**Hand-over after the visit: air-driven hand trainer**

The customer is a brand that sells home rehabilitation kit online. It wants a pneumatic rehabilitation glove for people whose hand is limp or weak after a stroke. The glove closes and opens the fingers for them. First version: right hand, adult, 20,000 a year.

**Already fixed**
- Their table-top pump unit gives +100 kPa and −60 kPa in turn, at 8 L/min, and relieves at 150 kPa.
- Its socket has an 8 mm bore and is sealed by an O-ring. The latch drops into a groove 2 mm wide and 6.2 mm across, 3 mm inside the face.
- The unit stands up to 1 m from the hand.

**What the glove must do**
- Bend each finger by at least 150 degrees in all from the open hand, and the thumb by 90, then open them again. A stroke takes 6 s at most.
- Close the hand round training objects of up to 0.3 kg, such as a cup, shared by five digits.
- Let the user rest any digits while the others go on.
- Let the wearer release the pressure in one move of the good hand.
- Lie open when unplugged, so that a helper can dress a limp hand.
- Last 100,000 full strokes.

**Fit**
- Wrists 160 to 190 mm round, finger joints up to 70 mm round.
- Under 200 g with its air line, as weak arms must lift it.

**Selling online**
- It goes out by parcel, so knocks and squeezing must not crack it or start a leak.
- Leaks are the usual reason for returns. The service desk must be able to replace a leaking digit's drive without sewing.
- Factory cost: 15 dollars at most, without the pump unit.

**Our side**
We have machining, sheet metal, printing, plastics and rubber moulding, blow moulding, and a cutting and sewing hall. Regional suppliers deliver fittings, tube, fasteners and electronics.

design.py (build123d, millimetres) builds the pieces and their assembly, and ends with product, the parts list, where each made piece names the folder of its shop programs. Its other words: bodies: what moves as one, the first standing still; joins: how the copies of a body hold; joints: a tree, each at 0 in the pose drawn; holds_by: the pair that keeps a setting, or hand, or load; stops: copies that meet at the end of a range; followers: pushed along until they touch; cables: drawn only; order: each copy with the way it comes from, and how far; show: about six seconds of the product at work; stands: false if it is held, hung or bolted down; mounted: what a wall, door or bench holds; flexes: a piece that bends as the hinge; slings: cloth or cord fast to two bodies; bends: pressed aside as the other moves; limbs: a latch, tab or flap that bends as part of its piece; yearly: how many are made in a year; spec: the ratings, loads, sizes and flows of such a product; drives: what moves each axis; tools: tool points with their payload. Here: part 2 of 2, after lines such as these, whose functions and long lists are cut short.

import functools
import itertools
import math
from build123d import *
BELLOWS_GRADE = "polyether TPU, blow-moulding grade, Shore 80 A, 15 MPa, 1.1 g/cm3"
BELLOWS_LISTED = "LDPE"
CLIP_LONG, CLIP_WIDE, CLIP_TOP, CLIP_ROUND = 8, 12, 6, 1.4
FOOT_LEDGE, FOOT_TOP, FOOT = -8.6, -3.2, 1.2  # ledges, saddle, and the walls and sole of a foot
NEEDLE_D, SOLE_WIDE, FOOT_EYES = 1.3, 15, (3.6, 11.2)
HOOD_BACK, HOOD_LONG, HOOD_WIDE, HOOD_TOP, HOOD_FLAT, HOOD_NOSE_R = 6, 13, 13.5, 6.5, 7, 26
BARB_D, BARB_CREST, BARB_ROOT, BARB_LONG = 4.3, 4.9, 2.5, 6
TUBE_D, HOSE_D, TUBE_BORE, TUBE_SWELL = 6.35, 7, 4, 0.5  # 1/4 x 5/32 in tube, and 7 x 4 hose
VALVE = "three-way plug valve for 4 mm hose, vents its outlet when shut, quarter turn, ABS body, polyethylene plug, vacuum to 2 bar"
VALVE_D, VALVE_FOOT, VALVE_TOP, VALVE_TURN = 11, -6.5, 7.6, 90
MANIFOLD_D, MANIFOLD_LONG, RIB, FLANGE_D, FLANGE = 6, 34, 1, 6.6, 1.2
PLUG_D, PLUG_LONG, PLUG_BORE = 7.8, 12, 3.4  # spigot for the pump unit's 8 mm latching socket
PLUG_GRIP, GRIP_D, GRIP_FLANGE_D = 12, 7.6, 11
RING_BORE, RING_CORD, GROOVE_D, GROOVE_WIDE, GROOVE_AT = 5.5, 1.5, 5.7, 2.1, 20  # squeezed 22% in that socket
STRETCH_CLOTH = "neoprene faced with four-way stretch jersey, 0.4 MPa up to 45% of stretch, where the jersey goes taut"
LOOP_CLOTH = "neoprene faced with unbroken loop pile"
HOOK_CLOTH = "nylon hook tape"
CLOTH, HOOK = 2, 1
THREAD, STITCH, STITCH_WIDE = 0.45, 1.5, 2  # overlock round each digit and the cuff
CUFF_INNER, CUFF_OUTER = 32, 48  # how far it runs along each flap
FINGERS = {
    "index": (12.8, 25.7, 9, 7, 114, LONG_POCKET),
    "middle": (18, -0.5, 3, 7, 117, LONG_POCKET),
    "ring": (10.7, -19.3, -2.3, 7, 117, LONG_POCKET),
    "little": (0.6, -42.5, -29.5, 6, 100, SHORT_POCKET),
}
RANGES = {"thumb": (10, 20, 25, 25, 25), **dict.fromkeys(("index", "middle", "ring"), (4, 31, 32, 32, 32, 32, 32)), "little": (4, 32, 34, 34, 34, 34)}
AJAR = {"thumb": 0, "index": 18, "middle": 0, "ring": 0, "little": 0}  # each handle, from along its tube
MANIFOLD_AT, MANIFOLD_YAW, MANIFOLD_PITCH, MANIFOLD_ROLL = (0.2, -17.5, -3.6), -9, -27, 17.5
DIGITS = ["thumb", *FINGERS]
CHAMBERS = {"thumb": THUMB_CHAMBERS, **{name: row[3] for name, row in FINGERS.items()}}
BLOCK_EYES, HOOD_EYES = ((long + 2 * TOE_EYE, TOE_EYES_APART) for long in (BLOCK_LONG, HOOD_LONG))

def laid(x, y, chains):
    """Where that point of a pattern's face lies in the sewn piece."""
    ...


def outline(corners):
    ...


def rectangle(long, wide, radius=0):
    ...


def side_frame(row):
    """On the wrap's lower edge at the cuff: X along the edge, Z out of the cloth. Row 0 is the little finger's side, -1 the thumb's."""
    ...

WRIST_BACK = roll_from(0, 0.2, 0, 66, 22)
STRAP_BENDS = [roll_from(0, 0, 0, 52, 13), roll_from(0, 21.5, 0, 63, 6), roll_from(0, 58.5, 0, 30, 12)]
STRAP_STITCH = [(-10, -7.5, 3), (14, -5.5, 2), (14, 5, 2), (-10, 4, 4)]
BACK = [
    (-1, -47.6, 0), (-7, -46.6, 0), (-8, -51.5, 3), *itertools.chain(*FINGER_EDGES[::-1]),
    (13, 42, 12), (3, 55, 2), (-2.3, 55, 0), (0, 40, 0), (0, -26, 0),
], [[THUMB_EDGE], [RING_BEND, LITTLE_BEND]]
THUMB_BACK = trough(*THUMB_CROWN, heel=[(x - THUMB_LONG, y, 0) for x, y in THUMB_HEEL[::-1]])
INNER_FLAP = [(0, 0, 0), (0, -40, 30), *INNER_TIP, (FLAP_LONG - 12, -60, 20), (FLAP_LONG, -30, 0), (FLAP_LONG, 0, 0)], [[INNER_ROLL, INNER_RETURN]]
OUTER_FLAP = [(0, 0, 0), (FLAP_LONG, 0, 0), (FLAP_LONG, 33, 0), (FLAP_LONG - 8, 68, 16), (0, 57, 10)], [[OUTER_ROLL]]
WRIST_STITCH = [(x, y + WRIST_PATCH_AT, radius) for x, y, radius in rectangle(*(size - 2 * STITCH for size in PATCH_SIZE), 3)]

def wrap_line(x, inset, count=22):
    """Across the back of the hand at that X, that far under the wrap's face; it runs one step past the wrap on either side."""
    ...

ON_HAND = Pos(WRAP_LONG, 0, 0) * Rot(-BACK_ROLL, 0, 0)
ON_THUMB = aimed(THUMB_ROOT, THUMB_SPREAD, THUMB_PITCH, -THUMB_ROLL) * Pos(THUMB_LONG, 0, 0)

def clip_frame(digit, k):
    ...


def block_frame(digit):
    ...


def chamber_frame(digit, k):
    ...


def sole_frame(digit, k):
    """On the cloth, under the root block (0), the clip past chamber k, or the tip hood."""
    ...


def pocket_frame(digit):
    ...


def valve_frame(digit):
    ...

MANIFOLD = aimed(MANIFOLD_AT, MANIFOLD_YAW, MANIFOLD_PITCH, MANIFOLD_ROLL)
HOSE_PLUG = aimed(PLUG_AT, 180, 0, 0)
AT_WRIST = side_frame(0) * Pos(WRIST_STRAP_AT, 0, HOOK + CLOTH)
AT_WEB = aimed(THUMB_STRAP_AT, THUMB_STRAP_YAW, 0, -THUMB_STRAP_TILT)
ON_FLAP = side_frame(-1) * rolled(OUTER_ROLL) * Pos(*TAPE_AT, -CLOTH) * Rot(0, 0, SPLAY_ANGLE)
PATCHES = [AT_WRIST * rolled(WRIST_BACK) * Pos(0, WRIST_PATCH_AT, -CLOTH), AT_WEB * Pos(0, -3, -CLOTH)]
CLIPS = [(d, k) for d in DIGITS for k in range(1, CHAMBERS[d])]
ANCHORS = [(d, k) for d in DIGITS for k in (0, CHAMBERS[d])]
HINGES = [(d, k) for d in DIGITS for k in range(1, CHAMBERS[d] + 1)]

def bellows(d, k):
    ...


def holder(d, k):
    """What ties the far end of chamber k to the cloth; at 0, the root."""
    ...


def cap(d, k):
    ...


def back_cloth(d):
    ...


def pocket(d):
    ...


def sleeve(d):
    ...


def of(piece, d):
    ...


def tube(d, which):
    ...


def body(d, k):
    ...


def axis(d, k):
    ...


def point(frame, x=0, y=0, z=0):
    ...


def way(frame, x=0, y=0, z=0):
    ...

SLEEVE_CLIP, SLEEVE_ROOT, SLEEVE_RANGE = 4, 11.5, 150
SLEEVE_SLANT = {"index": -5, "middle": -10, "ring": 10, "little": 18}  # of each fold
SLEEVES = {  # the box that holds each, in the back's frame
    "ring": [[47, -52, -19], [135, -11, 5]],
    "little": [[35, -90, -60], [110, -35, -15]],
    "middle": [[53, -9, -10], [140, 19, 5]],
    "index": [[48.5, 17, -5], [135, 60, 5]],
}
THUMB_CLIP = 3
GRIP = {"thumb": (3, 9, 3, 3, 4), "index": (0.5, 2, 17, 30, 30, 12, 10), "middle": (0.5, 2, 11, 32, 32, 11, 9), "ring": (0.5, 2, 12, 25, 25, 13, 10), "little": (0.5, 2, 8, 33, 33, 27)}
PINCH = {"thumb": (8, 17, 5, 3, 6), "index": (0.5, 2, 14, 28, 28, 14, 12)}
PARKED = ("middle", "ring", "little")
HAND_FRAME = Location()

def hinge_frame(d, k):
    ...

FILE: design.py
def flap(d):
    sole = sole_frame(d, SLEEVE_CLIP)
    return {"name": sleeve(d), "of": "Back panel-1", "box": SLEEVES[d], "at": point(sole, -SLEEVE_ROOT, z=-CLOTH / 2), "axis": way(sole * Rot(0, 0, SLEEVE_SLANT[d]), y=1), "range": [0, SLEEVE_RANGE], "with": [pocket(d)]}


def curl(pose, share=1):
    return {axis(d, k): angle * share for d, angles in pose.items() for k, angle in enumerate(angles, 1)}


def within(spot, box):
    return all(low < value < high for value, low, high in zip(spot, *box))


SOLES = {at: sole_frame(*at).position for at in CLIPS + ANCHORS}


def carrier(spot, digits):
    """The body that carries that point of the cloth, by the sole nearest to it."""
    d, k = min((at for at in SOLES if at[0] in digits), key=lambda at: (SOLES[at] - spot).length)
    return body(d, min(k, THUMB_CLIP) if d == "thumb" else k * (k >= SLEEVE_CLIP))


def overlock(frame, pattern, digits):
    """The thread all round a back, where no foot stands on it: it catches the pockets and the wrap, and binds the edges between them."""
    edge = outline(pattern[0]).outer_wire()
    count = 2 * round(edge.length / STITCH / 2)
    spots = [edge @ (n / count) + (edge % (n / count)).rotate(Axis.Z, 90) * (THREAD / 2 + n % 2 * STITCH_WIDE) for n in range(count)]
    feet, sole = [sole_frame(d, 1).inverse() * frame for d in digits], Vector(CLIP_LONG / 2 + STITCH, SOLE_WIDE / 2 + STITCH, FOOT)
    runs = itertools.groupby((laid(spot.X, spot.Y, pattern[1]) for spot in spots), lambda place: any(within((foot * place).position, (-sole, sole)) for foot in feet))
    return [[[carrier((frame * place).position, digits), point(frame * place, z=THREAD / 2)] for place in run] for covered, run in runs if not covered]


def tacks(d, k):
    """The two bar tacks of a sole, each from the cloth up through one eye and down through the next."""
    eyes = rectangle(*(FOOT_EYES if (d, k) in CLIPS else HOOD_EYES if k else BLOCK_EYES))
    pairs = (eyes[:2], eyes[2:]) if (d, k) in CLIPS else (eyes[1:3], eyes[::3])
    return [[[body(d, k), point(sole_frame(d, k), *eye[:2], z)] for eye, z in ((a, 0), (a, FOOT + THREAD / 2), (b, FOOT + THREAD / 2), (b, 0))] for a, b in pairs]


def box_stitch(frame, bend, corners):
    """The thread round a hook patch, on the face of its strap."""
    route = outline(corners).outer_wire()
    return [["hand", point(frame * laid(spot.X, spot.Y, [[bend]]), z=THREAD / 2)] for spot in (route @ (k / 40) for k in range(41))]


def cuff_stitches(count=70):
    """The overlock round the cuff's edge: on the wrap, from the manifold to the thumb's side, and on along both flaps."""
    rows = [wrap_line(THREAD + n * STITCH_WIDE, -THREAD / 2, count)[1:-1] for n in (0, 1)]
    back = [["hand", point(Pos(rows[n % 2][n]))] for n in range(count + 1) if rows[0][n].Y > MANIFOLD_AT[1] + MANIFOLD_LONG / 2 + BARB_LONG]
    hem = lambda row, pattern, reach: [["hand", point(side_frame(row) * laid(THREAD + n % 2 * STITCH_WIDE, math.copysign(n * STITCH, reach), pattern[1]), z=THREAD / 2)] for n in range(1, round(abs(reach) / STITCH))]
    return [back + hem(-1, OUTER_FLAP, CUFF_OUTER), hem(0, INNER_FLAP, -CUFF_INNER)]


def threads(finish, *routes):
    return [{"d": THREAD, "finish": finish, "through": route} for route in routes]


def put(copy, frame, x=0, y=0, z=0, travel=25):
    return {"put": [copy], "from": way(frame, x, y, z), "travel": travel}


def actuator_steps(d):
    """The soft bellows' neck is buttoned into the root block, its tail is buttoned into the hood, and its lands are laid in the feet one after another.
    Then the caps snap on, and the nipple is pressed through the block's rear wall into the neck."""
    last = CHAMBERS[d]
    steps = [put(bellows(d, 1), block_frame(d), x=1, travel=16), put(bellows(d, last), chamber_frame(d, last), x=-1, travel=7)]
    steps += [put(bellows(d, k), chamber_frame(d, k), z=1, travel=15) for k in range(2, last)]
    return steps + [put(*cap(d, k), clip_frame(d, k), z=1, travel=18) for k in range(1, last)] + [put(of("Nipple", d), block_frame(d), x=-1, travel=10)]


def made(folder, material, finish, **more):
    return {"folder": folder, "material": material, "finish": finish, **more}


def hose(diameter):
    return {"bought": f"air hose {diameter} x {TUBE_BORE}, EPDM, cut to length, 3 bar", "material": "rubber EPDM", "finish": "black rubber", "tube": diameter, "flexible": True}


BLUE, BLACK, GLOSS, WHITE = "#2c47b4 fabric", "#101012 fabric", "#1c1c1e plastic", "white plastic"

# Air: the pump unit, a cabinet of its own, gives +100 and -60 kPa in turn at 8 L/min, and relieves at 150 kPa.
# Hose plug, supply hose, manifold; then for each digit feed tube, hand valve, neck tube, nipple, bellows.
# A shut valve parks its digit and vents it; pulling the plug vents all the others. The glove has no electrics.
# The bellows pushes the tip hood from the root block, and the cloth, 13.5 under its axis, ties the two, so the finger gets a couple.
# 100 kPa gives 10.3 N and 0.14 N m with the hand open, and 7.5 N and 0.1 N m at the fist; 150 kPa gives 0.16 N m there.
# A sole's two bar tacks hold 100 N, whichever way, and foot and cap close all round the bellows.
product = {
    "name": "Pneumatic hand rehabilitation glove",
    "yearly": 20000,
    "pieces": {
        "Wrap": made("wrap", "fabric", BLACK, grade=LOOP_CLOTH),
        "Inner flap": made("inner_flap", "fabric", BLACK, grade=LOOP_CLOTH),
        "Outer flap": made("outer_flap", "fabric", BLACK, grade=LOOP_CLOTH),
        "Hook patch": made("hook_patch", "fabric", BLACK, grade=HOOK_CLOTH),
        "Hook tape": made("hook_tape", "fabric", BLACK, grade=HOOK_CLOTH),
        "Wrist strap": made("wrist_strap", "fabric", BLUE, grade=STRETCH_CLOTH),
        "Thumb strap": made("thumb_strap", "fabric", "#4c62d0 fabric", grade=STRETCH_CLOTH),
        "Back panel": made("back_panel", "fabric", BLUE, grade=STRETCH_CLOTH),
        "Long pocket": made("long_pocket", "fabric", BLUE, grade=STRETCH_CLOTH),
        "Short pocket": made("short_pocket", "fabric", BLUE, grade=STRETCH_CLOTH),
        "Thumb back": made("thumb_back", "fabric", BLUE, grade=STRETCH_CLOTH),
        "Thumb pocket": made("thumb_pocket", "fabric", BLUE, grade=STRETCH_CLOTH),
        "Bellows root": made("root_chamber", BELLOWS_LISTED, GLOSS, grade=BELLOWS_GRADE, flexible=True),
        "Bellows chamber": made("chamber", BELLOWS_LISTED, GLOSS, grade=BELLOWS_GRADE, flexible=True),
        "Bellows tip": made("tip_chamber", BELLOWS_LISTED, GLOSS, grade=BELLOWS_GRADE, flexible=True),
        "Clip foot": made("clip_foot", "ABS", GLOSS),
        "Clip cap": made("clip_cap", "ABS", GLOSS),
        "Root block": made("root_block", "ABS", GLOSS),
        "Tip hood": made("tip_hood", "ABS", GLOSS),
        "Nipple": made("nipple", "acetal (POM)", GLOSS),
        "Valve body": {"bought": VALVE, "material": "ABS", "finish": WHITE},
        "Valve plug": {"bought": VALVE, "material": "LDPE", "finish": WHITE},
        "Manifold": made("manifold", "acetal (POM)", GLOSS),
        "Hose plug": made("hose_plug", "acetal (POM)", WHITE),
        **{tube(d, which)[:-2]: hose(HOSE_D if (d, which) == ("thumb", "feed") else TUBE_D) for d in DIGITS for which in ("feed", "neck")},
        "Supply hose": hose(HOSE_D),
        "O-ring": {"bought": f"ORING {RING_BORE}x{RING_CORD}", "material": "rubber NBR"},
    },
    "bodies": {
        "hand": ["Wrap-1"],
        **{body(d, k): [bellows(d, k), holder(d, k), *cap(d, k)] + [back_cloth(d), pocket(d)] * ((d, k) == ("thumb", THUMB_CLIP)) for d, k in HINGES},
        **{f"{d} handle": [of("Valve plug", d)] for d in DIGITS},
    },
    "joins": [
        *[[copy, "Wrap-1", "sew"] for copy in ("Inner flap-1", "Outer flap-1", "Back panel-1", "Thumb back-1")],
        *[[copy, "Outer flap-1", "sew"] for copy in ("Wrist strap-1", "Thumb strap-1", "Thumb back-1")],
        ["Hook tape-1", "Outer flap-1", "sew"],
        ["Hook patch-1", "Wrist strap-1", "sew"],
        ["Hook patch-2", "Thumb strap-1", "sew"],
        *[[pocket(d), back_cloth(d), "sew"] for d in DIGITS],
        [holder("thumb", THUMB_CLIP), "Thumb back-1", "sew"],
        *[[of("Root block", d), "Wrap-1", "sew"] for d in DIGITS],
        *[[*cap(d, k), holder(d, k), "snap"] for d, k in CLIPS],
        *[[bellows(d, 1), of("Root block", d), "snap"] for d in DIGITS],
        *[[of("Bellows tip", d), of("Tip hood", d), "snap"] for d in DIGITS],
        *[[of("Nipple", d), bellows(d, 1), "press"] for d in DIGITS],
        # Valves and manifold hang on their tubes alone. These are stretched over the barbs by hand, and pull off again
        *[[tube(d, "neck"), of(piece, d), "press"] for d in DIGITS for piece in ("Nipple", "Valve body")],
        *[[tube(d, "feed"), copy, "press"] for d in DIGITS for copy in ("Manifold-1", of("Valve body", d))],
        *[["Supply hose-1", copy, "press"] for copy in ("Manifold-1", "Hose plug-1")],
    ],
    "joints": [
        *[{"name": axis(d, k), "type": "hinge", "on": body(d, k - 1), "moves": body(d, k), "at": point(hinge_frame(d, k)), "axis": way(hinge_frame(d, k), y=1), "range": [0, RANGES[d][k - 1]], "flexes": bellows(d, k)} for d, k in HINGES],
        *[{"name": f"{d} valve", "type": "hinge", "on": "hand", "moves": f"{d} handle", "at": point(valve_frame(d)), "axis": way(valve_frame(d), z=-1), "range": [-AJAR[d], VALVE_TURN - AJAR[d]], "holds_by": [of("Valve plug", d), of("Valve body", d)]} for d in DIGITS],
    ],
    "stops": [{"joint": f"{d} valve", "at": end - AJAR[d], "between": [of("Valve plug", d), of("Valve body", d)]} for d in DIGITS for end in (0, VALVE_TURN)],
    "limbs": [flap(d) for d in SLEEVES],
    "followers": [{"joint": sleeve(d), "between": [sleeve(d), of("Tip hood", d)], "toward": -1} for d in SLEEVES],
    "slings": [["Thumb back-1", "hand", body("thumb", THUMB_CLIP)]],
    # Over the knuckles, at the root of each sleeve and along the thumb, each sole takes the cloth under it along.
    "bends": [["Back panel-1", holder(d, k)] for d in FINGERS for k in (SLEEVE_CLIP - 1, SLEEVE_CLIP)] + [["Thumb back-1", holder(d, k)] for d, k in HINGES if d == "thumb" and k != THUMB_CLIP],
    # A digit's chambers share one air line and cannot be driven singly: these are five drives, listed by chamber
    "drives": [{"joint": axis(d, k), "by": [holder(d, k - 1), bellows(d, k)], "rated": 0.1, "peak": 0.15, "speed": 20} for d, k in HINGES],
    "tools": [{"on": of("Tip hood", d), "at": point(sole_frame(d, CHAMBERS[d]), HOOD_LONG / 2), "payload_kg": 0.06} for d in DIGITS],
    "cables": [
        *threads("#1f3186 fabric", *overlock(ON_HAND, BACK, FINGERS), *overlock(ON_THUMB, THUMB_BACK, ["thumb"])),
        *threads("#1f3186 fabric", box_stitch(AT_WEB, STRAP_BENDS[0], STRAP_STITCH), box_stitch(AT_WRIST, WRIST_BACK, WRIST_STITCH)),
        *threads(BLACK, *cuff_stitches(), *(tack for at in CLIPS + ANCHORS for tack in tacks(*at))),
    ],
    "order": [
        {"put": ["Wrap-1"]},
        put("Back panel-1", HAND_FRAME, x=1),
        put("Inner flap-1", HAND_FRAME, z=-1),
        {"group": "flap", "steps": [{"put": ["Outer flap-1"]}, put("Hook tape-1", ON_FLAP, z=-1)]},
        put("@flap", HAND_FRAME, z=-1),
        put("Thumb back-1", ON_THUMB, x=1),
        # A button sewer tacks on blocks, feet and hoods while the glove lies open; then the pockets are overlocked on, along the bare edges.
        *[put(holder(d, k), sole_frame(d, k), z=1, travel=22) for d in DIGITS[::-1] for k in range(CHAMBERS[d] + 1)],
        *[put(pocket(d), pocket_frame(d), z=1, travel=8) for d in DIGITS],
        {"group": "wrist strap", "steps": [{"put": ["Wrist strap-1"]}, put("Hook patch-1", PATCHES[0], z=-1, travel=5)]},
        put("@wrist strap", HAND_FRAME, y=-1, travel=40),
        {"group": "thumb strap", "steps": [{"put": ["Thumb strap-1"]}, put("Hook patch-2", PATCHES[1], z=-1, travel=5)]},
        put("@thumb strap", HAND_FRAME, x=1, travel=70),
        *[step for d in DIGITS for step in actuator_steps(d)],
        *[put(tube(d, "neck"), block_frame(d), x=-1, travel=8) for d in DIGITS],
        *[{"put": [of("Valve body", d), of("Valve plug", d)], "from": way(valve_frame(d), x=-1), "travel": 8} for d in DIGITS],
        *[put(tube(d, "feed"), valve_frame(d), x=-1, travel=8) for d in DIGITS],
        put("Manifold-1", MANIFOLD, x=-1, travel=10),
        put("Supply hose-1", MANIFOLD, y=-1, travel=8),
        put("Hose plug-1", HOSE_PLUG, x=1, travel=8),
        put("O-ring-1", HOSE_PLUG, x=1, travel=8),
    ],
    "show": [
        {"move": curl(GRIP), "seconds": 2},
        {"move": curl(GRIP, 0), "seconds": 1.5},
        {"move": {f"{d} valve": VALVE_TURN for d in PARKED}, "seconds": 0.7},
        {"move": curl(PINCH), "seconds": 1.5},
        {"move": curl(PINCH, 0), "seconds": 1.2},
        {"move": {f"{d} valve": 0 for d in PARKED}, "seconds": 0.6},
    ],
    "stands": False,
    "mounted": ["Wrap-1"],  # it is worn on the hand, whose bones carry the digits too
    "spec": {
        "grams": 170,
        "loads": [{"in": copy, "bar": 1.5} for copy in ("Bellows chamber-1", "Manifold-1")],  # the pump unit's relief pressure
        "flows": [{"of": "air", "bar": 1, "in": point(HOSE_PLUG, PLUG_GRIP + PLUG_LONG - 1), "out": point(chamber_frame(d, CHAMBERS[d])), "open": {f"{d} valve": -AJAR[d]}, "shut": {f"{d} valve": VALVE_TURN - AJAR[d]}, "bore": 2} for d in DIGITS],
    },
}
